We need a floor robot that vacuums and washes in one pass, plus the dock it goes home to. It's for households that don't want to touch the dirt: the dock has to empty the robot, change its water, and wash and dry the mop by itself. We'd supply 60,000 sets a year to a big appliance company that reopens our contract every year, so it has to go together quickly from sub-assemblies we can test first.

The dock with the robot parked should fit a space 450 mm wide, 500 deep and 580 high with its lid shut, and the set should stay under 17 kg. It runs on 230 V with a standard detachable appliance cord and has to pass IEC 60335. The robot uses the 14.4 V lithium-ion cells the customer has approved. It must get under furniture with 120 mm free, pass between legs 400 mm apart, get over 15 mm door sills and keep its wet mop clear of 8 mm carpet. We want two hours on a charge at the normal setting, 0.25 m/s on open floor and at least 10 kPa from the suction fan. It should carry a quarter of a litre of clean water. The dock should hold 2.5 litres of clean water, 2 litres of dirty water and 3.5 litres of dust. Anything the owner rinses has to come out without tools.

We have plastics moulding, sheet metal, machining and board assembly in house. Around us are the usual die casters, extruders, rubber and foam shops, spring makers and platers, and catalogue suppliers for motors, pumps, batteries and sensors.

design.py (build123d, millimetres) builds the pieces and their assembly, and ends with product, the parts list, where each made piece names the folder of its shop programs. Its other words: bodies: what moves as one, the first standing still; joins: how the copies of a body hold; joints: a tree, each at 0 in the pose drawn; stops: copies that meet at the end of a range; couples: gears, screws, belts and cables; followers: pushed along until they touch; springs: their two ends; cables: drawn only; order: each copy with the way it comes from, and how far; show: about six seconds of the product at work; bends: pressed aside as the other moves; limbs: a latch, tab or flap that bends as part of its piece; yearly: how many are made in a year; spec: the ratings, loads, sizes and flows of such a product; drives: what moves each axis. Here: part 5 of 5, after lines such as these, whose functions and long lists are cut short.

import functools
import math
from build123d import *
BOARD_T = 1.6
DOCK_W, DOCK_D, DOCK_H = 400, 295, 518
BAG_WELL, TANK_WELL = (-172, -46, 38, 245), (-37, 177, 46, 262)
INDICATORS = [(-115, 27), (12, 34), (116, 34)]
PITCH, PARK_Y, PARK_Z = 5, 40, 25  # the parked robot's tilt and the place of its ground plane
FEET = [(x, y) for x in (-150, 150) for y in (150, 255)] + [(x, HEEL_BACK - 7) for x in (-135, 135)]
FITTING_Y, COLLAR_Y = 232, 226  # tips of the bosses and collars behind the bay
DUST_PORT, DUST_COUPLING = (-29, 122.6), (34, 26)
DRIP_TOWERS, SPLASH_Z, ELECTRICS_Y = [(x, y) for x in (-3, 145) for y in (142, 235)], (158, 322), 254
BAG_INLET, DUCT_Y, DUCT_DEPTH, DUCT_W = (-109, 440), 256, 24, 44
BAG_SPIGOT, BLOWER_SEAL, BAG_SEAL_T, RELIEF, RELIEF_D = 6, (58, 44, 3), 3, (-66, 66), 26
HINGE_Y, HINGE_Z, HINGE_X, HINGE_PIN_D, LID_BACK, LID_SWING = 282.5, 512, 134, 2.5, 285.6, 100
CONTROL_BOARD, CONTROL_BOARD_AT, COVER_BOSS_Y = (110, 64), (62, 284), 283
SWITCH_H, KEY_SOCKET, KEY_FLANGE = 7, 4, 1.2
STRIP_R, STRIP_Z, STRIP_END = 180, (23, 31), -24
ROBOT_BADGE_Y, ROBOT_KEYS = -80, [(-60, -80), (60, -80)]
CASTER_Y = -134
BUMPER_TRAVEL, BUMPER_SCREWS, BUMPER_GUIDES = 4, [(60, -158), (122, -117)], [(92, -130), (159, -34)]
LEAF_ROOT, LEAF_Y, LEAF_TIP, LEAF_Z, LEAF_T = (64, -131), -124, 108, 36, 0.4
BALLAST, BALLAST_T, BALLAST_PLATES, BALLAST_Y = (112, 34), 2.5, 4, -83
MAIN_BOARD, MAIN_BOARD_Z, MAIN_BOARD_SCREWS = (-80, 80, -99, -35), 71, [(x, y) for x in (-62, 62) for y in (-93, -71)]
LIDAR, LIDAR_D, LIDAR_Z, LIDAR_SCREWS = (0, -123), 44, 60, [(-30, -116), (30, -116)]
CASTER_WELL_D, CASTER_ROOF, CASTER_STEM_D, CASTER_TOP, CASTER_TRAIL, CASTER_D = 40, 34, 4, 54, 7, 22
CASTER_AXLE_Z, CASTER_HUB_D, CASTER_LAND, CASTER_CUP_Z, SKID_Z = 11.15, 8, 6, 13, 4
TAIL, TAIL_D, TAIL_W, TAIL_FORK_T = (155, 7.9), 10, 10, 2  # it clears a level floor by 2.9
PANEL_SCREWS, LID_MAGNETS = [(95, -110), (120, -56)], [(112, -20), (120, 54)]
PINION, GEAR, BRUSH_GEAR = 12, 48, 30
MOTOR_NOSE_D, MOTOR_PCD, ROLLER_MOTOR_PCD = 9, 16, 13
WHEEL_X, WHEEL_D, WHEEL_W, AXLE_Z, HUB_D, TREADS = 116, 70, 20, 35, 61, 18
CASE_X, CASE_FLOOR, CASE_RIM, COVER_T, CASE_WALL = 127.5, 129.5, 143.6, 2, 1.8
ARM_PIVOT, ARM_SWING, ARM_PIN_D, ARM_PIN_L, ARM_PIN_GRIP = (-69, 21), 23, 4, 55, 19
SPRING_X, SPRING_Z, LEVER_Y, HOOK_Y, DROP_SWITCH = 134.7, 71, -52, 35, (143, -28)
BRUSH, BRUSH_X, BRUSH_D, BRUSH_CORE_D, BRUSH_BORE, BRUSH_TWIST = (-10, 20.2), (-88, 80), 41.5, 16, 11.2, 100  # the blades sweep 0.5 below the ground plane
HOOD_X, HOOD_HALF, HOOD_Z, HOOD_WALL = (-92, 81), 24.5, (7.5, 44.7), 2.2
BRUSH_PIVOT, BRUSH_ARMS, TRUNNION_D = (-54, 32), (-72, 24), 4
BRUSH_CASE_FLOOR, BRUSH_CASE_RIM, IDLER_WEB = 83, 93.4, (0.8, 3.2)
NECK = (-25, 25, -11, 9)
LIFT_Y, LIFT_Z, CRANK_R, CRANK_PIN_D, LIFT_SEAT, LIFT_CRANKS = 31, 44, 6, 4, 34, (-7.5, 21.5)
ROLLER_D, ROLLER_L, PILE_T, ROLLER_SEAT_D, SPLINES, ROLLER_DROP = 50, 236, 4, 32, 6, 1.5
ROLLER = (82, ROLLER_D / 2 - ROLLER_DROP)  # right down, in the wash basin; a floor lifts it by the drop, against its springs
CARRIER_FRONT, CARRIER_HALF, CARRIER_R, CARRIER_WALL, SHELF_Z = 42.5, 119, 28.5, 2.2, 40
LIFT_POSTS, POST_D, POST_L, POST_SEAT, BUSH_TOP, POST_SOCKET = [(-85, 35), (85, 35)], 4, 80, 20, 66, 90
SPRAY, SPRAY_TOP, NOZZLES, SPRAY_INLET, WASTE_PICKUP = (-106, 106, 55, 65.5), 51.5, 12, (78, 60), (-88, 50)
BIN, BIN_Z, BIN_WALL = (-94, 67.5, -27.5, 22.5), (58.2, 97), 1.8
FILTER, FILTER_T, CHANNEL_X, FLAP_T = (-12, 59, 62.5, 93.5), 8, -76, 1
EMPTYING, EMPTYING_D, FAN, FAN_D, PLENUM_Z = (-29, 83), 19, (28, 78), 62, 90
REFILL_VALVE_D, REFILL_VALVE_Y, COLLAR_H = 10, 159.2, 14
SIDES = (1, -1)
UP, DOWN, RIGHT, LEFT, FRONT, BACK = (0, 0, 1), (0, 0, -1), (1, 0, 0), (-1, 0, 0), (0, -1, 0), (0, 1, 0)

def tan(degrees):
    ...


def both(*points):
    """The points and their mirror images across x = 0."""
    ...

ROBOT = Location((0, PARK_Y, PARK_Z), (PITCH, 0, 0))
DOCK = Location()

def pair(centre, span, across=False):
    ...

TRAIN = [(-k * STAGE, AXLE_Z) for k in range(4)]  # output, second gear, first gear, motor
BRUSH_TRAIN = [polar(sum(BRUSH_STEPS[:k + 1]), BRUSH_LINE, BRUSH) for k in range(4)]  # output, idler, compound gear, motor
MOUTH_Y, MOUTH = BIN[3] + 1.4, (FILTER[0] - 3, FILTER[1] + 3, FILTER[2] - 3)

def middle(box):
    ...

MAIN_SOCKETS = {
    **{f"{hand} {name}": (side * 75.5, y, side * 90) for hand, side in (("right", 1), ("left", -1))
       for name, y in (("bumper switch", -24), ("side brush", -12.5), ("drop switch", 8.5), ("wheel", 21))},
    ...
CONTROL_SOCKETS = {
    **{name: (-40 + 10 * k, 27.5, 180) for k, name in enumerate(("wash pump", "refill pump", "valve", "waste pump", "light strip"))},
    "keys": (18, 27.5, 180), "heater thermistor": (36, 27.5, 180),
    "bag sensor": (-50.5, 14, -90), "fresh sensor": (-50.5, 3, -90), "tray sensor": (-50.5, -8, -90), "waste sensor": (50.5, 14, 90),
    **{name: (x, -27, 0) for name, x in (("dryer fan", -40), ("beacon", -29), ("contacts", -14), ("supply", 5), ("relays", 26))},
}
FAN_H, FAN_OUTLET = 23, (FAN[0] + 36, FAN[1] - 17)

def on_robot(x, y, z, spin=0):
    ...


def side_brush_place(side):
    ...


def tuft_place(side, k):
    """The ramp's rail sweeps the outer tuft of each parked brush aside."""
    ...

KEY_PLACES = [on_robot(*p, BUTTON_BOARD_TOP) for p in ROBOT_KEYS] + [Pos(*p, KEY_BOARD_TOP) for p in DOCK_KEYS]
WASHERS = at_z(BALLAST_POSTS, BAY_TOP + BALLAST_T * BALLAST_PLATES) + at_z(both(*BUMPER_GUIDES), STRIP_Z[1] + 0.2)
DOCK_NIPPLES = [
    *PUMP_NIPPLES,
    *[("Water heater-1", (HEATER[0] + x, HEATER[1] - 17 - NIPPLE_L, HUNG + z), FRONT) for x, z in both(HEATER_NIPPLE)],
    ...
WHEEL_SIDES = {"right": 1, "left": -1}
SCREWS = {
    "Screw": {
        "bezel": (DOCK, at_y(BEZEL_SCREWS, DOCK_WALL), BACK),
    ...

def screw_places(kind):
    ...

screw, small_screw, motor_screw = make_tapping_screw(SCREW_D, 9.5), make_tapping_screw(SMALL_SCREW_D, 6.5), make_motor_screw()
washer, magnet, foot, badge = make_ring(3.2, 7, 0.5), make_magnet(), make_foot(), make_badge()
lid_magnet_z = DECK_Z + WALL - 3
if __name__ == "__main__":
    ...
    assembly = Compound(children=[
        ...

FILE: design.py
        *[on_robot(*p, z) * magnet for z in (lid_magnet_z, lid_magnet_z - 3) for p in both(*LID_MAGNETS)],  # Magnet
        *[on_robot(*p) * washer for p in WASHERS],  # Washer
        *[place * screw for place in screw_places("Screw")],  # Screw
        *[place * small_screw for place in screw_places("Small screw")],  # Small screw
        *[place * motor_screw for place in screw_places("Motor screw")],  # Motor screw
    ])


# ================================================================ the product
WHITE, BLACK, GREY, DARK, YELLOW = "white plastic", "#1d1d1f plastic", "#8b8e92 plastic", "#3a3c40 plastic", "#f5d400 plastic"


def made(material, finish, *names, **more):
    return {n: {"folder": n.lower().replace(" ", "_"), "material": material, "finish": finish, **more} for n in names}


def bought(name, finish, material, **grams):
    return {n.replace("_", " "): {"bought": name, "finish": finish, "material": material, "grams": g} for n, g in grams.items()}


def tapped(places, start, end, d=2.5, pitch=0.45):
    return [{"male": False, "d": d, "pitch": pitch, "from": [*p, start], "to": [*p, end]} for p in places]


PIECES = {
    **made("ABS V0", WHITE, "Dock housing", "Rear cover"),
    **made("ABS", WHITE, "Base", "Ramp", "Front panel", "Badge bezel", "Upper shell", "Bumper"),
    **made("ABS", BLACK, "Deck", "Dock lid", "Bumper strip"),
    **made("ABS", "#333335 plastic", "Top panel", "Top lid"),
    **made("ABS V0", DARK, "Tank bracket", "Blower housing", "Drip tray"),
    **made("PC-ABS V0", WHITE, "Chassis"),
    **made("PC", "#333335 plastic", "Button"),
    **made("PC", "#08080a plastic", "Lidar window", "Camera window"),
    **made("PC", "#24262b plastic", "Light band"),
    **made("PC", "clear", "Indicator", "Tank lid", "Tank handle"),
    **made("SAN", "clear", "Dock tank"),
    **made("ABS", "clear", "Dust bin", "Bin lid", "Fresh tank", "Fresh tank lid", "Waste tank", "Waste tank lid"),
    **made("PP", GREY, "Wash tray", "Sump filter", "Dust duct", "Duct plate", "Trough", "Strainer"),
    **made("ABS", DARK, "Wheel housing right", "Wheel housing left", "Wheel arm right", "Wheel arm left",
           "Brush housing", "Brush guard", "Fan duct", "Emptying duct", "Tank well", "Tail fork"),
    **made("ABS", GREY, "Wheel hub", "Roller core", "Filter frame", "Riser"),
    **made("PA6", DARK, "Gear cover right", "Gear cover left", "Brush gear case", "Brush gear cover", "Brush core"),
    **made("acetal (POM)", WHITE, "First gear", "Brush gear", "Brush bearing cap", "Lift crank", "Drive dog"),
    **made("acetal (POM)", BLACK, "Caster roller", "Tail roller", "Roller carrier", "Spray bar cover", "Roller holder", "Motor holder"),
    **made("PA6", "#e8e0c8 plastic", "Idler"),
    **made("PA6-GF30", "#e8e0c8 plastic", "Second gear", "Output gear"),
    **made("PA6", WHITE, "Caster fork", "Side brush"),
    **made("TPE", "black rubber", "Tyre"),
    **made("TPE", YELLOW, "Brush blades"),
    **made("silicone", "grey rubber", "Port seal", "Dust coupling", "Refill coupling", "Duct boot", "Bin seal", "Waste tank seal"),
    **made("rubber EPDM", "black rubber", "Bin gasket", "Inlet flap", "Floor lip"),
    **made("foam", "black rubber", "Bag seal", "Exhaust foam", "Blower foam", "Blower seal", "Refill seal", "Port gasket", "Battery pad"),
    **made("felt", "white felt", "Roller pile"),  # microfibre pile on a woven back
    **made("aluminium 5052-H32", "aluminium", "Badge"),
    **made("galvanised steel DX51D", "zinc steel", "Ballast plate", "Pivot strap", "Battery cover"),
    **made("stainless steel 304", "stainless steel", "Scraper"),
    **made("stainless spring steel 301", "stainless steel", "Leaf spring right", "Leaf spring left", flexible=True),
    **made("phosphor bronze", "nickel", "Dock contact", flexible=True),
    **made("phosphor bronze", "nickel", "Robot contact"),
    **made("stainless steel 304", "stainless steel", "Wheel spring", "Roller spring"),  # coils are drawn as tubes, without their hooks
    **made("FR4", "green plastic", "Main board", "Button board", "Key board", "Control board"),
    **{name: {"bought": size} for name, size in {
        "Screw": "TAPPING 2.9x9.5", "Small screw": "TAPPING 2.2x6.5", "Motor screw": "ISO7045 M2.5x6", "Washer": "ISO7089 M3", "Magnet": "MAGNET 6x3", "Foot": "FOOT 12x3",
        "Gear pin": "ISO2338 2x18", "Brush gear pin": "ISO2338 2x14", "Idler pin": "ISO2338 2x10",
        "Guide post": "ISO2338 4x80", "Wheel bearing inner": "BEARING 688", "Wheel bearing outer": "BEARING 688",
        "Roller bearing inner": "BEARING 6804", "Roller bearing outer": "BEARING 6804"}.items()},  # the roller's bearings are stainless, with lip seals
    **bought("grooved pin ISO 8745 2.5 x 20, knurled over half its length", "stainless steel", "steel", Hinge_pin=0.8),
    **bought("grooved pin ISO 8745 3 x 30, knurled at one end", "stainless steel", "steel", Caster_pin=1.7),
    **bought("clevis pin ISO 2341 A 4 x 30", "stainless steel", "steel", Caster_stem=3.2),
    **bought("grooved pin ISO 8742 4 x 55, knurled in the middle", "stainless steel", "steel", Arm_pin=5.4),
    **bought("brushed motor 14.4 V 6 W, 32 mm, with pinion, magnetic encoder and suppression capacitors", "zinc steel", "steel", Wheel_motor=77, Wheel_rotor=2.4),
    **bought("brushed motor 385, 14.4 V 14 W, with pinion, hall encoder and suppression capacitors", "zinc steel", "steel", Brush_motor=80, Brush_rotor=2.6),
    **bought("gear motor 50:1, 14.4 V 2 W, with hall encoder and suppression capacitors", DARK, "plastic", Side_gearmotor=52, Side_shaft=6),
    **bought("micro gear motor 380:1, 12 V 1 W, self-locking, with encoder and suppression capacitors", "zinc steel", "steel", Lift_gearmotor=19, Lift_shaft=0.9),
    **bought("sealed planetary gear motor 45:1, 14.4 V 12 W, with hall encoder and suppression capacitors", "zinc steel", "steel", Roller_gearmotor=145, Roller_shaft=4.8),
    **bought("sealed blind-mate plug, 5 poles, 3 A", BLACK, "plastic", Roller_plug=1),
    **bought("sealed blind-mate socket, 5 poles, 3 A", BLACK, "plastic", Roller_socket=1.5),
    **bought("brushless fan motor with impeller, 14.4 V 60 W, 13 kPa at 50,000 rpm, with driver and hall encoder", BLACK, "plastic", Suction_fan=115, Fan_impeller=20),
    **bought("lidar scanner 5 V 1.5 W, with brushless motor and encoder", BLACK, "plastic", Lidar_base=38, Lidar_head=14),
    **bought("vision module 5 V 4 W: camera, line laser, mapping processor, wireless LAN and Bluetooth", BLACK, "plastic", Camera_module=55),
    **bought("lithium-ion battery 4S2P 14.4 V 5.2 Ah, with protection board and thermistor", "blue plastic", "plastic", Battery=410),
    **bought("blind-mate battery connector, 3 poles, 10 A", BLACK, "plastic", Battery_plug=2),
    **bought("diaphragm pump 12 V 1.5 W, with suppression capacitor", WHITE, "plastic", Robot_pump=28),
    **bought("infrared cliff sensor 3.3 V", BLACK, "plastic", Cliff_sensor=2),
    **bought("ultrasonic carpet sensor 3.3 V", BLACK, "plastic", Carpet_sensor=5),
    **bought("infrared wall sensor 3.3 V", BLACK, "plastic", Wall_sensor=2),
    **bought("infrared docking receiver 3.3 V", BLACK, "plastic", Docking_receiver=3),
    **bought("optical limit switch 3.3 V", BLACK, "plastic", Limit_switch=1),
    **bought("tact switch 6 x 6 x 7", BLACK, "plastic", Tact_switch=0.3, Switch_plunger=0.1),
    **bought("speaker 28 mm, 8 ohm 1 W", BLACK, "plastic", Speaker=9),
    **bought("PA bristle tuft 2.2 x 53", BLACK, "PA6", Bristle_tuft=0.2),  # some eighty filaments of 0.2, drawn as one rod
    **bought("pleated filter pack E11, 68 x 28", "white felt", "felt", Filter_pleats=3),  # filter paper, a fifth as thick as drawn
    **bought("check valve 10 mm, with a socket for a 6 mm nozzle", WHITE, "plastic", Refill_valve=1),
    **bought("vacuum relief valve 26 mm, opens at 8 kPa", WHITE, "plastic", Relief_valve=6),
    **bought("barbed bulkhead connector 4 mm", WHITE, "plastic", Bulkhead=0.3),
    **bought("spring wire hose clip", "stainless steel", "steel", Hose_clip=0.4),
    **bought("poppet drain valve 10 mm", WHITE, "plastic", Drain_valve=2),
    **bought("poppet tank valve 14 mm", WHITE, "plastic", Tank_valve=3),
    **bought("vacuum motor 230 V 700 W, with thermal cut-out", "zinc steel", "steel", Dust_blower=1150),
    **bought("diaphragm pump 12 V 6 W, with suppression capacitor", WHITE, "plastic", Dock_pump=170),
    **bought("flow heater 230 V 1100 W, insulated, with thermostat and thermal fuse", BLACK, "plastic", Water_heater=340),
    **bought("double 2/2 solenoid valve 12 V 2 x 3 W, normally closed", BLACK, "plastic", Water_valve=140),
    **bought("in-line water filter cartridge 22 x 110", WHITE, "plastic", Water_filter=35),
    **bought("warm air unit: fan 12 V 2 W and PTC heater 230 V 60 W, with thermostat and thermal fuse", BLACK, "plastic", Dryer=150),
    **bought("infrared homing beacon 3.3 V", "#08080a plastic", "plastic", Homing_beacon=10),
    **bought("enclosed power unit 100-240 V, 20 V 3 A and 12 V 2 A, with fuse and three switched mains outlets", BLACK, "plastic", Power_unit=420),
    **bought("mains inlet IEC 60320 C14", BLACK, "plastic", Mains_inlet=20),
    **bought("LED strip 12 V 3 W, blue", WHITE, "plastic", Light_strip=25),
    **bought("capacitive water level sensor 3.3 V, for walls to 13 mm", BLACK, "plastic", Level_sensor=2),
    **bought("reflective infrared sensor 3.3 V", BLACK, "plastic", Bag_sensor=2),
    **bought("barbed hose connector 5 mm", WHITE, "plastic", Hose_connector=0.4),
    **bought("fleece filter bag 4 l with card collar", "white felt", "felt", Dust_bag=35, Bag_collar=8),  # fleece, and card with a rubber ring
}
PIECES["Wheel motor"]["threads"] = PIECES["Brush motor"]["threads"] = tapped(pair((0, 0), MOTOR_PCD), 0, -5)
PIECES["Roller gearmotor"]["threads"] = tapped(pair((0, 0), ROLLER_MOTOR_PCD, True), 0, 5)
PIECES["Bristle tuft"]["flexible"] = True


def copies(name, first, last=None):
    return [f"{name}-{k}" for k in range(first, (last or first) + 1)]


def each(k, *names):
    return [f"{name}-{k}" for name in names]


def screws(*groups):
    found = []
    for kind, table in SCREWS.items():
        labels = [group for group, (_, points, _) in table.items() for _ in points]
        found += [f"{kind}-{k}" for k, group in enumerate(labels, 1) if group in groups]
    return found


def spot(point, frame=ROBOT):
    return [round(v, 4) for v in (frame * Location(point)).position]


def aim(way, frame=ROBOT):
    return [round(v, 6) for v in (frame * Location(way)).position - frame.position]


def hinge(name, on, point, way, frame=ROBOT, **more):
    """A joint that moves the body of the same name."""
    return {"name": name, "type": "hinge", "on": on, "moves": name, "at": spot(point, frame), "axis": aim(way, frame), **more}


def slide(name, on, point, way, travel, frame=ROBOT, **more):
    return hinge(name, on, point, way, frame, range=[0, travel], **more) | {"type": "slide"}


def joined(how, base, *others):
    return [[other, base, how] for other in others]


def mesh(follows, drive, ratio, *between):
    return {"follows": follows, "drive": drive, "ratio": ratio, "between": list(between)}


def drive(joint, fixed, moving, rated, peak, rpm):
    return {"joint": joint, "by": [fixed, moving], "rated": rated, "peak": peak, "speed": 6 * rpm}


HANDS = [(name, side, k) for k, (name, side) in enumerate(WHEEL_SIDES.items(), 1)]
BUTTONS = ["start button", "home button", "dock button 1", "dock button 2", "dock button 3"]
BUTTON_TRAVEL, ROLLER_LIFT, BRUSH_LIFT, BRUSH_TILT = 0.3, 2 * CRANK_R, 8.2, 7.2
FLAP_LIFT, FLAP_ROOT = 20, (NECK[1] + 2, 0, BIN_Z[0] + COLLAR_H + FLAP_T)
DRIVE_OUT = 410  # the robot's way down the ramp and out onto the floor

BODIES = {
    "dock": ["Dock housing-1"],
    "dock lid": ["Dock lid-1", "Bag seal-1", *copies("Hinge pin", 1, 2)],
    "robot": [
        *each(1, "Chassis", "Upper shell", "Top panel", "Top lid", "Leaf spring right", "Leaf spring left", "Carpet sensor", "Wall sensor", "Docking receiver",
              "Camera module", "Lidar base", "Speaker", "Battery", "Battery plug", "Battery pad", "Battery cover", "Main board", "Button board", "Wheel housing right", "Wheel housing left", "Dust bin", "Bin lid",
              "Filter frame", "Filter pleats", "Bin gasket", "Fan duct", "Emptying duct", "Suction fan", "Exhaust foam", "Fresh tank", "Fresh tank lid", "Refill valve", "Refill seal", "Waste tank",
              "Waste tank lid", "Waste tank seal", "Tank well", "Drain valve", "Bulkhead", "Bin seal", "Inlet flap", "Tail fork"),
        *[c for k in (1, 2) for c in each(k, "Tact switch", "Robot contact", "Wheel spring", "Side gearmotor", "Pivot strap", "Lift gearmotor", "Guide post", "Roller spring", "Robot pump")],
        "Badge-2", "Gear pin-5", *copies("Level sensor", 4, 5), *copies("Port gasket", 3, 4), *copies("Limit switch", 1, 6), *copies("Cliff sensor", 1, 4), *copies("Ballast plate", 1, BALLAST_PLATES), *copies("Magnet", 5, 12), *copies("Washer", 1, 6),
        *screws("ballast", "bumper guides", "side drives", "wheel housings", "switches", "straps", "leaf springs", "sensors", "tanks", "main board", "under the deck", "upper shell",
                "battery cover", "lift drives", "top panel", "button board", "tail fork", "home switches", "pumps")],
    "bumper": [*each(1, "Bumper", "Bumper strip", "Camera window", "Lidar window"), *screws("bumper")],
    "caster": each(1, "Caster fork", "Caster pin", "Caster stem"),
    "caster roller": ["Caster roller-1"],
    "tail roller": ["Tail roller-1"],
    "brush lift": [*each(1, "Brush housing", "Brush guard", "Floor lip", "Brush bearing cap", "Brush gear case", "Brush gear cover", "Brush motor", "Brush gear pin", "Idler pin", "Duct boot"),
                   *screws("brush case", "brush cover", "brush motor")],
    "main brush": each(1, "Brush core", "Brush blades", "Brush gear"),
    "brush idler": ["Idler-1"],
    "brush first gear": ["First gear-3"],
    "brush rotor": ["Brush rotor-1"],
    "roller crank": each(1, "Lift shaft", "Lift crank"),
    "brush crank": each(2, "Lift shaft", "Lift crank"),
    "roller lift": [*each(1, "Roller carrier", "Spray bar cover", "Roller holder", "Motor holder", "Trough", "Strainer", "Scraper", "Roller gearmotor", "Roller plug", "Roller socket"), *copies("Roller bearing inner", 1, 2),
                    *screws("roller motor")],
    "mop roller": [*each(1, "Roller shaft", "Drive dog", "Roller core", "Roller pile"), "Gear pin-6", *copies("Roller bearing outer", 1, 2)],
    "lidar": ["Lidar head-1"],
    "fan": ["Fan impeller-1"],
    **{name: each(k, "Switch plunger", "Button") for k, name in enumerate(BUTTONS, 1)},
}

JOINTS = [
    hinge("dock lid", "dock", (0, HINGE_Y, HINGE_Z), LEFT, DOCK, range=[0, LID_SWING]),
    # The robot runs free on its wheels and steers by them; this joint is only its straight way off the ramp
    {"name": "robot", "type": "turn-slide", "on": "dock", "moves": "robot", "at": spot((0, 0, 0)), "axis": [0, -math.cos(math.asin(PARK_Z / DRIVE_OUT)), -PARK_Z / DRIVE_OUT], "about": LEFT,
     "range": {"slide": [0, DRIVE_OUT], "turn": [0, PITCH]}, "loose": True},
    slide("bumper", "robot", (0, BUMPER_GUIDES[0][1], STRIP_Z[1]), BACK, BUMPER_TRAVEL),  # a knock off centre also skews it in its slots
    hinge("caster", "robot", (0, CASTER_Y, CASTER_ROOF), UP),
    hinge("caster roller", "caster", (0, CASTER_Y + CASTER_TRAIL, CASTER_AXLE_Z), RIGHT),
    hinge("tail roller", "robot", (0, *TAIL), RIGHT),
    hinge("brush lift", "robot", (0, *BRUSH_PIVOT), RIGHT, range=[0, BRUSH_LIFT]),
    *[hinge(name, "brush lift", (BRUSH_CASE_FLOOR, *p), RIGHT) for name, p in zip(("main brush", "brush idler", "brush first gear", "brush rotor"), BRUSH_TRAIN)],
    hinge("roller crank", "robot", (LIFT_CRANKS[0], LIFT_Y, LIFT_Z), RIGHT, range=[0, 180]),
    hinge("brush crank", "robot", (LIFT_CRANKS[1], LIFT_Y, LIFT_Z), LEFT, range=[0, 180]),
    slide("roller lift", "robot", (0, LIFT_POSTS[0][1], SHELF_Z), UP, ROLLER_LIFT),
    hinge("mop roller", "roller lift", (0, *ROLLER), LEFT),
    hinge("lidar", "robot", (*LIDAR, 80), UP),
    hinge("fan", "robot", (*FAN, PLENUM_Z - FAN_H), DOWN),
    *[slide(name, "robot" if k < len(ROBOT_KEYS) else "dock", (0, 0, SWITCH_H), DOWN, BUTTON_TRAVEL, KEY_PLACES[k]) for k, name in enumerate(BUTTONS)],
]

STOPS = [
    {"joint": "dock lid", "at": 0, "between": ["Dock lid-1", "Deck-1"]},
    {"joint": "dock lid", "at": LID_SWING, "between": ["Dock lid-1", "Deck-1"]},
    *[{"joint": "bumper", "at": at, "between": ["Bumper strip-1", "Chassis-1"]} for at in (0, BUMPER_TRAVEL)],
    *[{"joint": name, "at": at, "between": each(k, "Switch plunger", "Tact switch")} for k, name in enumerate(BUTTONS, 1) for at in (0, BUTTON_TRAVEL)],
]

JOINS = [
    *joined("glue", "Base-1", *copies("Foot", 1, len(FEET))),
    *joined("snap", "Base-1", "Ramp-1"),
    *joined("rests", "Base-1", "Wash tray-1"),
    *joined("glue", "Badge bezel-1", "Badge-1"),
    *joined("glue", "Front panel-1", *copies("Magnet", 1, 4)),
    *[[magnet, strike, "magnet"] for magnet, strike in zip(copies("Magnet", 1, 4), screws("strikes"))],
    *joined("glue", "Deck-1", *copies("Indicator", 1, len(INDICATORS)), "Light band-1"),
    *joined("glue", "Tank bracket-1", "Light strip-1", "Bag sensor-1", "Blower seal-1", "Bag seal-2", "Relief valve-1", *copies("Level sensor", 1, 2)),
    *joined("glue", "Dock housing-1", "Level sensor-3", *copies("Port gasket", 1, 2)),
    *joined("press", "Wash tray-1", "Sump filter-1"),
    *[[f"Hose clip-{k}", owner, "clamp"] for k, (owner, _, _) in enumerate(DOCK_NIPPLES, 1)],
    *joined("press", "Tank bracket-1", *copies("Port seal", 1, 2)),
    *joined("rests", "Tank bracket-1", "Dust bag-1", *copies("Dock tank", 1, 2)),
    *joined("solder", "Key board-1", *copies("Tact switch", 3, 5)),
    *joined("solder", "Button board-1", *copies("Tact switch", 1, 2)),
    *[[f"Button-{k}", f"Switch plunger-{k}", "press"] for k in range(1, len(BUTTONS) + 1)],  # a push fit: the flange keeps it in
    *joined("glue", "Dock lid-1", "Bag seal-1"),
    *joined("glue", "Dust bag-1", "Bag collar-1"),
    *joined("press", "Dock lid-1", *copies("Hinge pin", 1, 2)),
    *[[*each(k, a, b), how] for a, b, how in (("Tank lid", "Dock tank", "snap"), ("Tank handle", "Tank lid", "weld")) for k in (1, 2)],
    *joined("glue", "Dock tank-1", "Tank valve-1"),
    *joined("glue", "Dock tank-2", "Riser-1"),
    *joined("press", "Duct plate-1", "Bag collar-1"),
    *joined("press", "Refill coupling-1", "Hose connector-1"),
    *joined("glue", "Blower housing-1", "Blower foam-1"),
    *joined("weld", "Duct plate-1", "Dust duct-1"),  # all welds are ultrasonic
    *joined("press", "Dock housing-1", "Dust coupling-1", "Refill coupling-1"),
    *joined("snap", "Dock housing-1", "Water filter-1"),
    *joined("glue", "Top panel-1", "Badge-2"),
    *joined("glue", "Top lid-1", *copies("Magnet", 5, 8)),
    *joined("glue", "Upper shell-1", *copies("Magnet", 9, 12), *copies("Robot contact", 1, 2)),
    *[[a, b, "magnet"] for a, b in zip(copies("Magnet", 5, 8), copies("Magnet", 9, 12))],
    *joined("glue", "Bumper-1", "Camera window-1", "Lidar window-1"),
    *joined("glue", "Chassis-1", "Carpet sensor-1", "Battery plug-1", "Battery pad-1", *copies("Cliff sensor", 1, 4)),
    *joined("press", "Chassis-1", *copies("Guide post", 1, 2)),
    *joined("press", "Caster fork-1", "Caster pin-1", "Caster stem-1"),
    *joined("press", "Tail fork-1", "Gear pin-5"),
    *joined("snap", "Brush housing-1", "Brush guard-1"),
    *joined("glue", "Brush guard-1", "Floor lip-1"),
    *joined("press", "Brush housing-1", "Duct boot-1"),
    *joined("overmould", "Brush core-1", "Brush blades-1"),
    *joined("press", "Brush gear case-1", "Brush gear pin-1", "Idler pin-1"),
    *[[f"Lift crank-{k}", f"Lift shaft-{k}", "press"] for k in (1, 2)],
    *joined("weld", "Roller carrier-1", "Spray bar cover-1"),
    *joined("snap", "Roller carrier-1", "Roller holder-1", "Motor holder-1", "Trough-1"),
    *joined("rests", "Trough-1", "Strainer-1", "Scraper-1"),
    *joined("press", "Roller shaft-1", "Drive dog-1", "Gear pin-6"),
    *joined("press", "Roller holder-1", "Roller bearing inner-1"),
    *joined("press", "Roller gearmotor-1", "Roller bearing inner-2"),
    *joined("press", "Motor holder-1", "Roller plug-1"),
    *joined("press", "Roller carrier-1", "Roller socket-1"),
    *joined("glue", "Roller core-1", "Roller pile-1"),
    *joined("press", "Bin seal-1", "Dust bin-1", "Bin lid-1"),
    *joined("glue", "Dust bin-1", "Inlet flap-1"),
    *joined("press", "Dust bin-1", "Filter frame-1"),
    *joined("rests", "Upper shell-1", "Dust bin-1"),  # wedged between ribs and gasket, and lifted out by hand
    *joined("glue", "Filter frame-1", "Filter pleats-1"),
    *joined("glue", "Fan duct-1", "Bin gasket-1", "Upper shell-1"),
    *joined("glue", "Suction fan-1", "Exhaust foam-1"),
    *joined("weld", "Fresh tank-1", "Fresh tank lid-1"),
    *joined("press", "Waste tank seal-1", "Waste tank-1", "Waste tank lid-1"),
    *joined("rests", "Tank well-1", "Waste tank-1"),
    *joined("glue", "Tank well-1", "Level sensor-5", *copies("Port gasket", 3, 4)),
    *joined("glue", "Fresh tank-1", "Refill valve-1", "Refill seal-1", "Bulkhead-1", "Level sensor-4"),
    *joined("glue", "Waste tank-1", "Drain valve-1"),
]

COUPLES = [
    mesh("brush idler", "main brush", -1, "Idler-1", "Brush gear-1"),
    mesh("brush first gear", "brush idler", -BRUSH_GEAR / PINION, "First gear-3", "Idler-1"),
    mesh("brush rotor", "brush first gear", -GEAR / PINION, "Brush rotor-1", "First gear-3"),
]

DRIVES = [
    drive("main brush", "Brush motor-1", "Brush rotor-1", 0.07, 0.25, 1200),
    drive("mop roller", "Roller gearmotor-1", "Roller shaft-1", 0.35, 1, 200),
    drive("roller crank", "Lift gearmotor-1", "Lift shaft-1", 0.13, 0.3, 20),
    drive("brush crank", "Lift gearmotor-2", "Lift shaft-2", 0.13, 0.3, 20),
    drive("lidar", "Lidar base-1", "Lidar head-1", 0.002, 0.005, 360),
    drive("fan", "Suction fan-1", "Fan impeller-1", 0.009, 0.02, 50000),
]

SPRINGS = [{"copy": f"Roller spring-{k}", "from": ["robot", spot((*p, POST_SOCKET))], "to": ["roller lift", spot((*p, BUSH_TOP))]} for k, p in enumerate(LIFT_POSTS, 1)]
BENDS = [["Duct boot-1", "Upper shell-1"], ["Duct boot-1", "Dust bin-1"], ["Bag seal-1", "Deck-1"], ["Brush blades-1", "Ramp-1"], ["Floor lip-1", "Ramp-1"],
         *[["Roller pile-1", other] for other in ("Scraper-1", "Trough-1", "Wash tray-1")]]

for name, side, k in HANDS:
    arm, wheel, second, first, rotor, brush = (f"{name} {part}" for part in ("arm", "wheel", "second gear", "first gear", "rotor", "side brush"))
    case, housing, pins, tufts = f"Wheel arm {name}-1", f"Wheel housing {name}-1", copies("Gear pin", 2 * k - 1, 2 * k), copies("Bristle tuft", 3 * k - 2, 3 * k)
    BODIES |= {
        arm: [case, f"Gear cover {name}-1", *each(k, "Wheel motor", "Wheel bearing outer", "Arm pin"), *pins, *screws(f"{name} gear cover", f"{name} motor")],
        wheel: [*each(k, "Output gear", "Wheel bearing inner", "Wheel hub", "Tyre"), *screws(f"{name} hub")],
        second: [f"Second gear-{k}"], first: [f"First gear-{k}"], rotor: [f"Wheel rotor-{k}"],
        brush: [*each(k, "Side shaft", "Side brush"), *tufts, *screws(brush)],
    }
    JOINTS += [
        hinge(arm, "robot", (side * CASE_X, *ARM_PIVOT), LEFT, range=[0, ARM_SWING], after={"robot.slide": DRIVE_OUT, "robot.turn": PITCH}, lifted=True),  # it also follows the floor as the robot drives
        *[hinge(body, arm, (side * CASE_X, *p), RIGHT) for body, p in zip((wheel, second, first, rotor), TRAIN)],
        hinge(brush, "robot", (0, 0, 0), (0, 0, -side), side_brush_place(side)),
    ]
    STOPS += [{"joint": arm, "at": at, "between": [case, housing]} for at in (0, ARM_SWING)]
    JOINS += [*joined("press", case, *pins, *each(k, "Wheel bearing outer", "Arm pin")),
              *joined("overmould", f"Wheel hub-{k}", f"Tyre-{k}"), *joined("overmould", f"Side brush-{k}", *tufts)]
    COUPLES += [mesh(second, wheel, -GEAR / PINION, *each(k, "Second gear", "Output gear")), mesh(first, second, -GEAR / PINION, *each(k, "First gear", "Second gear")),
                mesh(rotor, first, -GEAR / PINION, *each(k, "Wheel rotor", "First gear"))]
    DRIVES += [drive(wheel, *each(k, "Wheel motor", "Wheel rotor"), 0.3, 0.9, 82), drive(brush, *each(k, "Side gearmotor", "Side shaft"), 0.04, 0.12, 180)]
    SPRINGS += [{"copy": f"Wheel spring-{k}", "from": [arm, spot((side * SPRING_X, LEVER_Y, SPRING_Z))], "to": ["robot", spot((side * SPRING_X, HOOK_Y, SPRING_Z))]},
                {"copy": f"Leaf spring {name}-1", "from": ["robot", spot((side * LEAF_ROOT[0], LEAF_ROOT[1], LEAF_Z))], "to": ["bumper", spot((side * (LEAF_TIP - 3), LEAF_Y, LEAF_Z + 7))]}]
    BENDS += [[tuft, other] for tuft in tufts for other in ("Ramp-1", f"Tyre-{k}")]


# ================================================================ order of assembly
# Tyres, blades and tufts are moulded in place, and the roller's pile is wrapped on; these steps push them on
def put(way, travel, *names, frame=ROBOT):
    return {"put": list(names), "from": aim(way, frame), "travel": travel}


def fit(way, travel, *names):
    return put(way, travel, *names, frame=DOCK)


def first(name):
    return {"put": [name]}


def driven(*groups):
    """A step for each group of screws, along their axes."""
    tables = {group: row for table in SCREWS.values() for group, row in table.items()}
    return [put(tables[group][2], 120, *screws(group), frame=tables[group][0]) for group in groups]


def aside(name, *steps):
    return {"group": name, "steps": list(steps)}


def clipped(*names):
    """The hose clips on the nipples of these pieces."""
    return {"put": [f"Hose clip-{k}" for k, (owner, _, _) in enumerate(DOCK_NIPPLES, 1) if owner.startswith(names)], "in_place": "opened"}


def wheel_module(name, side, k):
    out, inward = (side, 0, 0), (-side, 0, 0)
    return aside(
        f"{name} wheel module", first(f"Wheel arm {name}-1"), put(inward, 30, *each(k, "Wheel bearing inner", "Wheel bearing outer")),
        put(inward, 45, *each(k, "Wheel motor", "Wheel rotor")), *driven(f"{name} motor"), put(out, 25, *copies("Gear pin", 2 * k - 1, 2 * k)),
        put(out, 40, f"Output gear-{k}"), put(out, 25, f"Second gear-{k}"), put(out, 25, f"First gear-{k}"), put(out, 15, f"Gear cover {name}-1"), *driven(f"{name} gear cover"),
        aside(f"{name} wheel", first(f"Wheel hub-{k}"), put(inward, 25, f"Tyre-{k}")), put(inward, 30, f"@{name} wheel"), *driven(f"{name} hub"),
        put(UP, 80, f"Wheel housing {name}-1"), put(out, 60, f"Arm pin-{k}"), put(UP, 20, f"Wheel spring-{k}"))


def side_brush_steps(name, side, k):
    place = side_brush_place(side)
    tufts = [put(FRONT, 12, tuft, frame=tuft_place(side, n)) for n, tuft in enumerate(copies("Bristle tuft", 3 * k - 2, 3 * k))]
    return [aside(f"{name} side brush", first(f"Side brush-{k}"), *tufts), put(DOWN, 20, f"@{name} side brush", frame=place), *driven(f"{name} side brush")]


def lift_drive(k, way):
    return aside(f"lift drive {k}", {"put": each(k, "Lift gearmotor", "Lift shaft")}, put(way, 15, f"Lift crank-{k}"))


def button_steps(numbers, frame):
    return [step for k in numbers for step in (put(UP, 10, *each(k, "Tact switch", "Switch plunger"), frame=frame), put(UP, 10, f"Button-{k}", frame=frame))]


BRUSH_MODULE = aside(
    "brush module", first("Brush gear case-1"), put(LEFT, 60, "Brush motor-1", "Brush rotor-1"), *driven("brush motor"), put(RIGHT, 20, "Brush gear pin-1", "Idler pin-1"),
    put(LEFT, 60, "Brush housing-1"), *driven("brush case"), put(RIGHT, 25, "Brush gear-1"), put(RIGHT, 15, "Idler-1"), put(RIGHT, 15, "First gear-3"),
    put(RIGHT, 15, "Brush gear cover-1"), *driven("brush cover"), put(UP, 15, "Duct boot-1"))

# What the user washes or changes goes in from below, once the robot is closed.
WEAR_PARTS = [
    aside("brush", first("Brush core-1"), put(LEFT, 175, "Brush blades-1"), put(LEFT, 15, "Brush bearing cap-1")),
    {"put": ["@brush"], "turn": {"at": spot((BRUSH_X[1], *BRUSH)), "axis": aim(FRONT), "angle": BRUSH_TILT}, "path": [aim((-4.3, 0, -4.3 * tan(BRUSH_TILT))), aim((0, 0, -45))]},
    aside("guard", first("Brush guard-1"), put(DOWN, 8, "Floor lip-1")), put(DOWN, 20, "@guard"), put(DOWN, 45, "Scraper-1"),
    aside("trough", first("Trough-1"), put(UP, 30, "Strainer-1")), put(DOWN, 35, "@trough"),
    aside("roller drive", {"put": ["Roller gearmotor-1", "Roller shaft-1"]}, put(UP, 20, "Gear pin-6"), put(RIGHT, 15, "Drive dog-1"),
          put(LEFT, 15, *each(2, "Roller bearing inner", "Roller bearing outer")), put(LEFT, 15, "Motor holder-1"), *driven("roller motor"), put(LEFT, 10, "Roller plug-1")),
    aside("roller end", first("Roller holder-1"), put(LEFT, 15, *each(1, "Roller bearing inner", "Roller bearing outer"))),
    aside("roller", first("Roller core-1"), put(RIGHT, 240, "Roller pile-1"), put(RIGHT, 15, "@roller end"), put(LEFT, 90, "@roller drive")),
    put(DOWN, 55, "@roller")]

ROBOT_TOP = aside(
    "robot top", first("Upper shell-1"), put(UP, 12, *copies("Magnet", 9, 12)),
    aside("top panel", first("Top panel-1"), put(UP, 5, "Badge-2")), put(UP, 12, "@top panel"), *driven("top panel"),
    aside("buttons", first("Button board-1"), *button_steps((1, 2), ROBOT)), put(DOWN, 50, "@buttons"), *driven("button board"),
    put(DOWN, 85, "Fan duct-1"), aside("fan", {"put": ["Suction fan-1", "Fan impeller-1"]}, put(RIGHT, 15, "Exhaust foam-1")), put(DOWN, 80, "@fan"),
    put(DOWN, 85, "Emptying duct-1", "Speaker-1", "Wall sensor-1"), *driven("under the deck"), put(FRONT, 5, "Bin gasket-1"),
    put(BACK, 15, *copies("Robot contact", 1, 2)))

ROBOT_ORDER = aside(
    "robot", first("Chassis-1"), put(UP, 80, *copies("Cliff sensor", 1, 4), "Carpet sensor-1", *copies("Guide post", 1, 2)), put(DOWN, 60, "Battery plug-1", "Battery pad-1"),
    *[put(UP, 40, plate) for plate in copies("Ballast plate", 1, BALLAST_PLATES)], put(UP, 30, *copies("Washer", 1, 2)), *driven("ballast"),
    aside("caster", first("Caster fork-1"), put(DOWN, 30, "Caster roller-1"), put(RIGHT, 40, "Caster pin-1")), put(DOWN, 40, "@caster"), put(UP, 50, "Caster stem-1"),
    *[put(UP, 90, *each(k, "Side gearmotor", "Side shaft")) for k in (1, 2)], *driven("side drives"),
    aside("tail", first("Tail fork-1"), put(DOWN, 15, "Tail roller-1"), put(RIGHT, 30, "Gear pin-5")), put(DOWN, 15, "@tail"), *driven("tail fork"),
    put(UP, 70, *copies("Limit switch", 5, 6)), *driven("home switches"),
    lift_drive(1, RIGHT), lift_drive(2, LEFT), put(UP, 60, "@lift drive 1"), put(UP, 60, "@lift drive 2"), *driven("lift drives"),
    *[step for hand in HANDS for step in (wheel_module(*hand), put(UP, 100, f"@{hand[0]} wheel module"))], *driven("wheel housings"),
    put(UP, 30, *copies("Robot pump", 1, 2)), *driven("pumps"),
    BRUSH_MODULE, put(UP, 95, "@brush module"), put(UP, 60, *copies("Pivot strap", 1, 2)), *driven("straps"),
    aside("roller carrier", first("Roller carrier-1"), put(UP, 15, "Spray bar cover-1"), put(LEFT, 10, "Roller socket-1")), put(UP, 100, "@roller carrier"), put(UP, 60, *copies("Roller spring", 1, 2)),
    put(UP, 80, "Bumper strip-1"), put(UP, 70, *copies("Washer", 3, 6)), *driven("bumper guides"),
    put(UP, 60, "Leaf spring right-1", "Leaf spring left-1"), *driven("leaf springs"), put(UP, 50, *copies("Limit switch", 1, 4)), *driven("switches"),
    put(UP, 60, "Camera module-1", "Docking receiver-1"), put(UP, 40, "Lidar base-1", "Lidar head-1"), *driven("sensors"),
    aside("fresh tank", first("Fresh tank-1"), put(BACK, 20, "Refill valve-1"), put(BACK, 10, "Refill seal-1"), put(FRONT, 15, "Bulkhead-1", "Level sensor-4"), put(UP, 10, "Fresh tank lid-1")),
    aside("tank well", first("Tank well-1"), put(RIGHT, 10, *copies("Port gasket", 3, 4)), put(FRONT, 10, "Level sensor-5")),
    put(UP, 90, "@fresh tank"), put(UP, 90, "@tank well"), *driven("tanks"), put(UP, 30, "Main board-1"), *driven("main board"),
    aside("bumper", first("Bumper-1"), put(FRONT, 20, "Camera window-1"), put(BACK, 170, "Lidar window-1")), put(UP, 90, "@bumper"), *driven("bumper"),
    ROBOT_TOP, put(UP, 95, "@robot top"), *driven("upper shell"),
    put(DOWN, 60, "Battery-1"), put(DOWN, 20, "Battery cover-1"), *driven("battery cover"), *WEAR_PARTS, *[step for hand in HANDS for step in side_brush_steps(*hand)],
    aside("filter", first("Filter frame-1"), put(FRONT, 12, "Filter pleats-1")),
    aside("bin lid", first("Bin lid-1"), put(DOWN, 30, "Bin seal-1")),
    aside("bin", first("Dust bin-1"), put(UP, 40, "Inlet flap-1"), put(BACK, 15, "@filter"), put(UP, 30, "@bin lid")), put(UP, 50, "@bin"),
    aside("waste tank lid", first("Waste tank lid-1"), put(DOWN, 12, "Waste tank seal-1")),
    aside("waste tank", first("Waste tank-1"), put(DOWN, 20, "Drain valve-1"), put(UP, 12, "@waste tank lid")), put(UP, 95, "@waste tank"),
    aside("top lid", first("Top lid-1"), put(DOWN, 8, *copies("Magnet", 5, 8))), put(UP, 12, "@top lid"))

DOCK_TOP = aside(
    "dock top", first("Tank bracket-1"), fit(UP, 165, *copies("Port seal", 1, 2)), fit(DOWN, 30, "Level sensor-1", "Bag sensor-1", "Blower seal-1", "Relief valve-1"), fit(BACK, 30, "Level sensor-2"),
    fit(DOWN, 30, "Dust blower-1"), *driven("blower"),
    aside("blower housing", first("Blower housing-1"), fit(UP, 75, "Blower foam-1")), fit(DOWN, 135, "@blower housing"), *driven("muffler"),
    fit(DOWN, 70, *copies("Dock pump", 1, 3), "Water heater-1", "Water valve-1"), *driven("plumbing"), clipped("Dock pump", "Water heater", "Water valve", "Tank bracket"),
    fit(UP, 15, "Light strip-1", "Bag seal-2"), fit(UP, 15, "Light band-1"),
    aside("deck", first("Deck-1"), fit(DOWN, 20, *copies("Indicator", 1, len(INDICATORS))),
          aside("keys", first("Key board-1"), *button_steps((3, 4, 5), DOCK)), fit(DOWN, 25, "@keys"), *driven("key board")),
    fit(UP, 25, "@deck"), *driven("deck"),
    fit(DOWN, 80, "Drip tray-1"), *driven("drip tray"), fit(BACK, 50, "Control board-1", "Power unit-1"), *driven("dock electrics"))

ORDER = [
    first("Dock housing-1"), aside("badge", first("Badge bezel-1"), fit(FRONT, 5, "Badge-1")), fit(FRONT, 15, "@badge"), *driven("bezel", "strikes"),
    fit(BACK, 50, "Dust coupling-1", "Refill coupling-1", *copies("Dock contact", 1, 2), "Homing beacon-1", "Dryer-1"), *driven("dock contacts", "beacon and dryer"),
    fit(BACK, 20, "Hose connector-1", "Level sensor-3"), fit(FRONT, 20, *copies("Port gasket", 1, 2)), clipped("Dock housing"),
    aside("base", first("Base-1"), fit(DOWN, 10, *copies("Foot", 1, len(FEET)))), fit(DOWN, 30, "@base"), *driven("base"),
    DOCK_TOP, fit(BACK, 300, "@dock top"), *driven("bracket"),
    aside("dust duct", first("Duct plate-1"), fit(BACK, 10, "Dust duct-1")), fit(BACK, 45, "@dust duct"), *driven("dust duct"),
    aside("rear cover", first("Rear cover-1"), fit(FRONT, 130, "Mains inlet-1"), *driven("inlet")),
    fit(BACK, 140, "@rear cover"), *driven("rear cover"),
    aside("wash tray", first("Wash tray-1"), fit(FRONT, 15, "Sump filter-1")), {"put": ["@wash tray"], "path": [[0, 0, 17], [0, -240, 0]]}, fit(UP, 30, "Ramp-1"),
    *[step for k, port in enumerate((fit(DOWN, 20, "Tank valve-1"), fit(UP, 175, "Riser-1")), 1)
      for step in (aside(f"tank lid {k}", first(f"Tank lid-{k}"), fit(UP, 5, f"Tank handle-{k}")),
                   aside(f"tank {k}", first(f"Dock tank-{k}"), port, fit(UP, 25, f"@tank lid {k}")), fit(UP, 180, f"@tank {k}"))],
    {"put": ["Dust bag-1", "Bag collar-1"], "path": [[0, -BAG_SPIGOT, 0], [0, 0, 200]]}, aside("dock lid", first("Dock lid-1"), fit(DOWN, 10, "Bag seal-1")), fit(UP, 15, "@dock lid"),
    *[fit((side, 0, 0), 70, f"Hinge pin-{k}") for _, side, k in HANDS], fit(FRONT, 35, "Water filter-1"), clipped("Water filter"),
    aside("front panel", first("Front panel-1"), fit(BACK, 8, *copies("Magnet", 1, 4))), fit(FRONT, 15, "@front panel"),
    ROBOT_ORDER, put(FRONT, 380, "@robot"),
]


# ================================================================ leads and hoses
# Leads and hoses: the diameter, then the corners of the way
# A lead has a core for each pin of its socket (a mains lead has three), and is drawn as one; a flat one is drawn at its thickness
# A hose is silicone and is pushed right over its nipple, but is drawn only to the tip
# All hoses but those of the dock's water filter are joined before shell and rear cover go on. The leads to what these two carry have a loop, so they are plugged with the cover held off.
MAIN_LEADS = {
    "battery": (3.2, (-49, -94, 97), (-68, -91, 94), (-78, -76, 86), (-86, -82, 59.5), (-70, -82, 59.5)),
    "buttons": (1, (29, -94, 89), (80, -82, 89), (59, -118, 88), (30, -118, 91), (18, -87, 95)),
    "lidar": (2, (-15, -95, 87), (-27, -100, 82), (-22, -110, 72), (-19, -112, 72)),
    "camera": (2.2, (15, -95, 89), (28, -101, 82), (20, -144, 62), (20, -147, 62)),
    "right wheel": (2.6, (77, -47, 91), (106, -56, 75), (110, -55, 51)),
    "right side brush": (2.2, (77, -80, 89), (104, -94, 73), (106, -96, 56)),
    "right bumper switch": (1.6, (76, -92, 87), (78, -140, 61), (78, -141, 55)),
    "right drop switch": (1.6, (77, -58, 89), (143, -37.5, 75), (143, -37.5, 65)),
    "left wheel": (2.6, (-77, -47, 91), (-106, -56, 75), (-110, -55, 51)),
    "left side brush": (2.2, (-77, -80, 89), (-104, -94, 73), (-106, -96, 56)),
    "left bumper switch": (1.6, (-75, -92, 87), (-78, -140, 61), (-78, -141, 55)),
    "left drop switch": (1.6, (-77, -58, 89), (-143, -37.5, 75), (-143, -37.5, 65)),
    "front right cliff": (1.6, (44, -94, 86), (52, -98, 82), (67, -142, 30), (67, -143, 23.4)),
    "front left cliff": (1.6, (-36, -94, 85), (-42, -99, 83), (-67, -142, 30), (-67, -143, 23.4)),
    "rear right cliff": (1.6, (63, -39.5, 88), (91, 3, 84), (116, 41, 75), (149, 56, 26), (149, 56, 23.4)),
    "rear left cliff": (1.6, (-65, -39.5, 96), (-115, -30, 93), (-140, 17, 74), (-149, 56, 43), (-149, 56, 23.4)),
    "carpet sensor": (1.6, (-26, -95, 87), (-51, -120, 66), (-47, -126, 24.4)),
    "wall sensor": (1.6, (-75.5, -68, 97), (-89, -114, 85), (-126, -109, 67), (-155, -54, 73), (-152, -36, 74), (-152, -36, 82)),
    "docking receiver": (1.6, (-39, -39.5, 84), (-99, -30, 92), (-98, 38, 90), (-42, 57, 76), (-29, 154, 52)),
    "main brush": (2.6, (17, -40, 91), (31, -33, 87), (33, -33, 70), (36, -47, 52), (43, -47, 51)),
    "fan": (3.2, (33, -40, 94), (86, -28, 96), (79, 14, 87), (94, 37, 76), (87, 62, 70), (64, 86, 72), (58.5, 86, 72)),
    "brush lift": (2, (2, -37, 94), (72, -31, 77), (71, 30, 46), (57.5, 31, 44)),
    "roller lift": (2, (-14, -39, 86), (-98, -31, 71), (-98, 26, 52), (-43.5, 31, 44)),
    "brush home": (1.6, (10, -60, 87), (69, -34, 79), (69, -28, 53), (46, 12, 55), (21, 27, 29.5), (17.5, 27, 29.5)),
    "roller home": (1.6, (0, -60, 86), (-11, -33, 79), (-21, -33, 55), (-29, -21, 54), (-34, 13, 55), (-11, 27, 29.5), (-3.5, 27, 29.5)),
    "mop roller": (2.2, (-27, -39.5, 89), (-120, -28, 95), (-121, 36, 88), (-126, 82, 63), (-126, 82, 50.2)),
    "fresh pump": (1.8, (-48, -39.5, 93), (110, -42, 83), (110, -35, 83)),
    "waste pump": (1.8, (-56, -39.5, 86), (-110, -42, 83), (-110, -35, 83)),
    "fresh level": (1.6, (20, -60, 85), (74, -26, 92), (68, 95, 89), (59, 114, 89), (55, 114, 89)),
    "waste level": (1.6, (-10, -60, 85), (-98, -29, 89), (-99, 34, 88), (-70, 47, 87), (-70, 51.2, 87)),
    "speaker": (1.6, (75.5, -68, 88), (103, -105, 88), (131, -105, 74), (155, -48, 75), (143, 4, 76), (143, 4, 85)),
}
CHARGE_WIRES = {
    "red": (1.6, (51, -40, 87), (85, -27, 78), (115, 128, 70), (65, 159, 57), (24, 169, 44), (24, 169, 39)),
    "black": (1.6, (49, -40, 87), (73, -27, 85), (71, 36, 72), (10, 49, 75), (-9, 73, 70), (-23, 169, 45), (-24, 169, 39)),
}
ROBOT_HOSES = {
    "dip tube": (5, (80, 124.5, 88), (80, 144, 88), (75, 140, 56), (70, 135, 30), (70, 135, 26.5)),
    "tank to pump": (5, (80, 107, 88), (80, 101, 88), (102, 52, 79), (105.5, 24, 83), (105.5, 19, 83)),
    "pump to spray bar": (5, (114.5, 19, 83), (114.5, 33, 83), (100, 54, 88), (*SPRAY_INLET, 69), (*SPRAY_INLET, 58.5)),
    "pick-up": (5, (-119, 100, 91.5), (-146, 100, 91.5), (-134, 80, 56), (-120, 60, 62), (*WASTE_PICKUP, 63), (*WASTE_PICKUP, 17)),
    "waste tank to pump": (5, (-119, 70, 91.5), (-135, 70, 91.5), (-137, 47, 83), (-114.5, 27, 83), (-114.5, 19, 83)),
    "air outlet": (5, (-105.5, 19, 83), (-105.5, 40, 83), (-129, 49, 51), (-133.5, 57, 26), (-133.5, 57, 22.4)),
}
CONTROL_LEADS = {
    "supply": (3, (57, 269, 257), (57, 282, 239), (57, 282, 235)),
    "relays": (2.2, (36, 266, 257), (36, 282, 239), (36, 282, 235)),
    "wash pump": (2, (102, 273, 311.5), (25, 237, 330), (2, 224, 326), (14, 133, 310)),
    "refill pump": (2, (92, 289, 311.5), (127, 234, 327), (121, 169, 312), (70, 138, 310), (70, 133, 310)),
    "waste pump": (2, (72, 272, 311.5), (93, 263, 321), (124, 243, 327), (138, 222, 323), (126, 133, 310)),
    "valve": (2, (82, 282, 311.5), (94, 255, 328), (81, 204, 330), (82, 183, 308), (82, 179, 308)),
    "heater thermistor": (1.6, (26, 269, 311.5), (122, 251, 330), (129, 222, 307), (122, 222, 307)),
    "fresh sensor": (1.6, (112.5, 268, 287), (48, 265, 322), (16, 239, 324), (15, 224, 316), (17, 185, 321), (17, 185, 327)),
    "waste sensor": (1.6, (11.5, 268, 298), (75, 267, 465), (80, 267, 465)),
    "tray sensor": (1.6, (112.5, 268, 276), (124, 264, 230), (125, 255, 172), (92, 239, 91), (80, 231, 61), (63.7, 224, 22), (63.7, 218.7, 22)),
    "bag sensor": (1.6, (112.5, 267, 298), (-41, 284, 300), (-93, 281, 294), (-140, 212, 298), (-140, 212, 304)),
    "light strip": (2, (62, 278, 311.5), (12, 239, 330), (-38, 176, 327), (-41, 158, 346), (-42, 60, 442), (-60, 24, 480), (-60, 24, 497), (-60, 14.5, 497)),
    "keys": (2, (44, 275, 311.5), (108, 268, 324), (179, 181, 330), (181, 62, 432), (133, 27, 480), (133, 27, 500), (125, 27, 500)),
    "beacon": (1.6, (91, 268, 257), (0, 262, 235), (0, 259, 176), (0, 242, 149), (0, 238, 149)),
    "dryer fan": (2, (102, 270, 257), (124, 267, 233), (124, 263, 166), (89, 259, 141), (-15, 255, 62), (-15, 255, 58)),
}
CONTACT_WIRES = {
    "red": (1.6, (77, 274, 257), (0, 284, 235), (0, 269, 172), (3, 262, 156), (20, 237, 88), (20, 232.4, 88)),
    "black": (1.6, (75, 271, 257), (1, 289, 239), (-10, 254, 137), (-20, 237, 88), (-20, 232.4, 88)),
}
MAINS_LEADS = {
    "inlet": (5, (95, 271, 70), (95, 252, 70), (143, 234, 28), (172, 248, 108), (131, 280, 108), (95, 270, 152), (95, 270, 165)),
    "heater": (5, (2, 270, 220), (-14, 270, 220), (-19, 232, 270), (8, 222, 307), (18, 222, 307)),
    "blower": (4, (2, 270, 190), (-5, 270, 190), (-99, 155, 171), (-107, 141, 167.5), (-109, 140, 183)),
    "dryer heater": (4, (20, 270, 165), (17, 264, 111), (15, 255, 58)),
}
DOCK_HOSES = {
    "fresh tank to filter": (7, (17, 150.7, 319), (17, 150.7, 304), (-18, 110, 273), (-93, 60, 225), (-93, 19, 225), (-64, 19, 225)),
    "filter to valve": (7, (64, 19, 225), (93, 19, 225), (93, 62, 225), (108, 71, 232), (163, 137, 247), (161, 152, 269), (106, 207, 278), (70, 217, 283), (70, 186, 283)),
    "valve to wash pump": (7, (38, 165, 283), (28, 165, 283), (-35, 155, 276), (18, 96, 274), (60, 57, 285), (85, 32, 306), (23, 9, 310), (23, 43, 310)),
    "valve to refill pump": (7, (102, 165, 283), (126, 165, 283), (125, 64, 284), (123, 24, 300), (79, 12, 310), (79, 43, 310)),
    "wash pump to heater": (7, (5, 43, 310), (5, 7, 310), (-50, 31, 302), (-25, 77, 296), (8, 129, 288), (32, 187, 299), (32, 193, 299)),
    "heater to tray": (7, (108, 193, 299), (108, 160, 299), (164, 182, 268), (159, 186, 244), (109, 230, 88), (95, 241, 36.6), (95, 212, 36.6)),
    "refill pump to coupling": (7, (61, 43, 310), (61, 27, 310), (36, 9, 342), (-6, 44, 311), (-20, 116, 256), (-17, 210, 183), (-35, 237, 163), (60, 272, 122.4), (60, 238, 122.4)),
    "tray to waste pump": (7, (-95, 212, 36.6), (-95, 238, 36.6), (-39, 226, 165), (158, 56, 242), (168, 32, 277), (135, -8, 310), (135, 43, 310)),
    "waste pump to tank": (7, (117, 43, 310), (117, 22, 310), (162, 15, 278), (138, 112, 290), (123, 150.7, 287), (123, 150.7, 319)),
    "drip drain": (7, (146, 215, 238), (146, 215, 18.4)),
}
BEND_RATIO, FLEX_RATIO, XH_PITCH = 3.3, 4, 2.5  # bend radii in diameters; the two hoses that flex with the roller take the wider one
PLUG_HEIGHTS = {"battery": 11, "fan": 11, "charge": 7, "supply": 7, "contacts": 7, "valve": 7, "heater thermistor": 4.5}
MOVING_ENDS = {"right wheel": ("right arm", 1), "left wheel": ("left arm", 1), "main brush": ("brush lift", 1), "mop roller": ("roller lift", 1),
               "pump to spray bar": ("roller lift", 1), "pick-up": ("roller lift", 2)}


def main_plug(name, shift=0):
    (x, y, _), centre = MAIN_SOCKETS[name], middle(MAIN_BOARD)
    return (centre[0] + x + shift, centre[1] + y, MAIN_BOARD_Z + BOARD_T + PLUG_HEIGHTS.get(name, 6))


def control_plug(name, shift=0):
    x, y, _ = CONTROL_SOCKETS[name]
    return (CONTROL_BOARD_AT[0] - x - shift, ELECTRICS_Y + BOARD_T + PLUG_HEIGHTS.get(name, 6), CONTROL_BOARD_AT[1] + y)


def lead(body, name, finish, d, *corners):
    """A lead or hose along straight legs, with its corners rounded."""
    corners = [Vector(c) for c in corners]
    legs = [(b - a).normalized() for a, b in zip(corners, corners[1:])]
    points = [(corners[0], legs[0])]
    for corner, into, out in zip(corners[1:], legs, legs[1:]):
        half, r = into.get_angle(out) / 2, d * (FLEX_RATIO if name in MOVING_ENDS and name in ROBOT_HOSES else BEND_RATIO)
        crest = corner + (out - into).normalized() * r * (1 / math.cos(math.radians(half)) - 1)
        points += [(corner - into * r * tan(half), into), (crest, (into + out).normalized()), (corner + out * r * tan(half), out)]
    points.append((corners[-1], legs[-1]))
    frame, (other, count) = ROBOT if body == "robot" else DOCK, MOVING_ENDS.get(name, (body, 0))
    bodies = [body] * (len(points) - count) + [other] * count
    return {"d": d, "finish": finish, "through": [[b, spot(tuple(p), frame), aim(tuple(way), frame)] for b, (p, way) in zip(bodies, points)]}


# Supply of the dock
#   230 V 10 A: inlet -> power unit, with its fuse -> its relays -> water heater (4.8 A), dust blower (3 A), dryer's heater (0.3 A); three-core leads.
#   12 V 2 A: power unit -> control board -> MOSFETs -> three pumps (0.5 A each), two valves (0.25 A each), dryer's fan, light strip.
#   20 V 3 A: power unit -> control board's high-side switch -> charge contacts.
#   3.3 V 0.1 A: control board's regulator -> key board, three level sensors, bag sensor, beacon, heater's thermistor, and the radio that hears the robot's tank levels.
# Supply of the robot
#   14.4 V 10 A: battery -> main board's fuse and main switch -> DRV8871 bridges -> wheels (0.95 A peak), main brush and mop roller (2.1 A), two lifts (0.5 A);
#       -> MOSFETs -> side brushes and pumps (0.15 A each); -> suction fan with its own driver (4.2 A, on a VH plug). Each motor's lead also carries its encoder.
#   20 V 1.6 A: charge contacts -> main board's charger, which runs without the controller -> battery.
#   5 V 3 A: main board's converter -> speaker's amplifier, and through a switch each -> lidar, camera module.
#   3.3 V 0.3 A: main board's regulator -> encoders, gyro, button board, cliff, carpet, wall and level sensors, docking receiver, bumper, wheel-drop and home switches.
#   There is no stop button: the controller stops all drives when the start button is pressed or a wheel drops, and opens the main switch on a long press.
CABLES = [
    *[lead("robot", name, "black rubber", d, main_plug(name), *way) for name, (d, *way) in MAIN_LEADS.items()],
    *[lead("robot", name, f"{name} rubber", d, main_plug("charge", s * XH_PITCH / 2), *way) for s, (name, (d, *way)) in zip(SIDES, CHARGE_WIRES.items())],
    *[lead("robot", name, "clear", *hose) for name, hose in ROBOT_HOSES.items()],
    *[lead("dock", name, "grey rubber", d, control_plug(name), *way) for name, (d, *way) in CONTROL_LEADS.items()],
    *[lead("dock", name, f"{name} rubber", d, control_plug("contacts", -s * XH_PITCH / 2), *way) for s, (name, (d, *way)) in zip(SIDES, CONTACT_WIRES.items())],
    *[lead("dock", name, "black rubber", *way) for name, way in MAINS_LEADS.items()],
    *[lead("dock", name, "clear", *hose) for name, hose in DOCK_HOSES.items()],
]

# The air's ways: brush to bin, filter to fan, and bay to bag.
FLOWS = [
    {"of": "air", "bar": 0.13, "in": spot((0, BRUSH[0] + 9, HOOD_Z[1] - 2)), "out": spot((0, BIN[3] - 18, BIN_Z[1] - 12)), "open": {"inlet flap": FLAP_LIFT}, "bore": 14},
    {"of": "air", "bar": 0.13, "in": spot((FAN[0], MOUTH_Y + 3, EMPTYING[1])), "out": spot((*FAN, PLENUM_Z + 1)), "bore": 6},
    {"of": "air", "bar": 0.2, "in": [DUST_PORT[0], COLLAR_Y - 10, DUST_PORT[1]], "out": [BAG_INLET[0], BAG_WELL[3], BAG_INLET[1]], "bore": 18},
]

ON_FLOOR = math.degrees(math.acos(1 - ROLLER_DROP / CRANK_R))  # the crank's angle at which the floor takes the roller
WHEEL_TURN = math.degrees(DRIVE_OUT / (WHEEL_D / 2))

product = {
    "name": "Robot vacuum mop with dock",
    "yearly": 60000,
    "pieces": PIECES,
    "bodies": BODIES,
    "joins": JOINS,
    "joints": JOINTS,
    "stops": STOPS,
    "couples": COUPLES,
    "followers": [{"joint": "roller lift", "between": ["Roller carrier-1", "Lift crank-1"], "toward": -1},
                  {"joint": "brush lift", "between": ["Brush housing-1", "Lift crank-2"], "toward": -1}],
    "limbs": [{"name": "inlet flap", "of": "Inlet flap-1", "box": [[NECK[0] - 5, NECK[2] - 5, FLAP_ROOT[2] - 2 * FLAP_T], [FLAP_ROOT[0], NECK[3] + 5, FLAP_ROOT[2] + 1]],
               "at": spot(FLAP_ROOT), "axis": aim(BACK), "range": [0, FLAP_LIFT]}],
    "drives": DRIVES,
    "springs": SPRINGS,
    "bends": BENDS,
    "cables": CABLES,
    "order": ORDER,
    "show": [
        {"move": {"mop roller": 540, "lidar": 360}, "seconds": 0.8},
        {"move": {"roller crank": 180, "brush crank": 180, "lidar": 720}, "seconds": 0.6},
        {"move": {"robot.slide": DRIVE_OUT, "robot.turn": PITCH, "right wheel": WHEEL_TURN, "left wheel": WHEEL_TURN, "caster roller": WHEEL_TURN * WHEEL_D / CASTER_D, "lidar": 1800}, "seconds": 2},
        {"move": {"roller crank": ON_FLOOR, "brush crank": 0, "lidar": 2160}, "seconds": 0.6},
        {"move": {"right side brush": 1080, "left side brush": 1080, "main brush": 1800, "mop roller": 1620, "fan": 3600, "lidar": 3240, "dock lid": LID_SWING}, "seconds": 2},
    ],
    "spec": {
        "size": [DOCK_W, 495, 520],
        "grams": 14900,
        "volts": 14.4,  # the robot's battery; the dock takes 230 V
        "run_hours": 2,
        "hot": {"Water heater-1": 60, "Dryer-1": 50},
        "flows": FLOWS,
    },
}
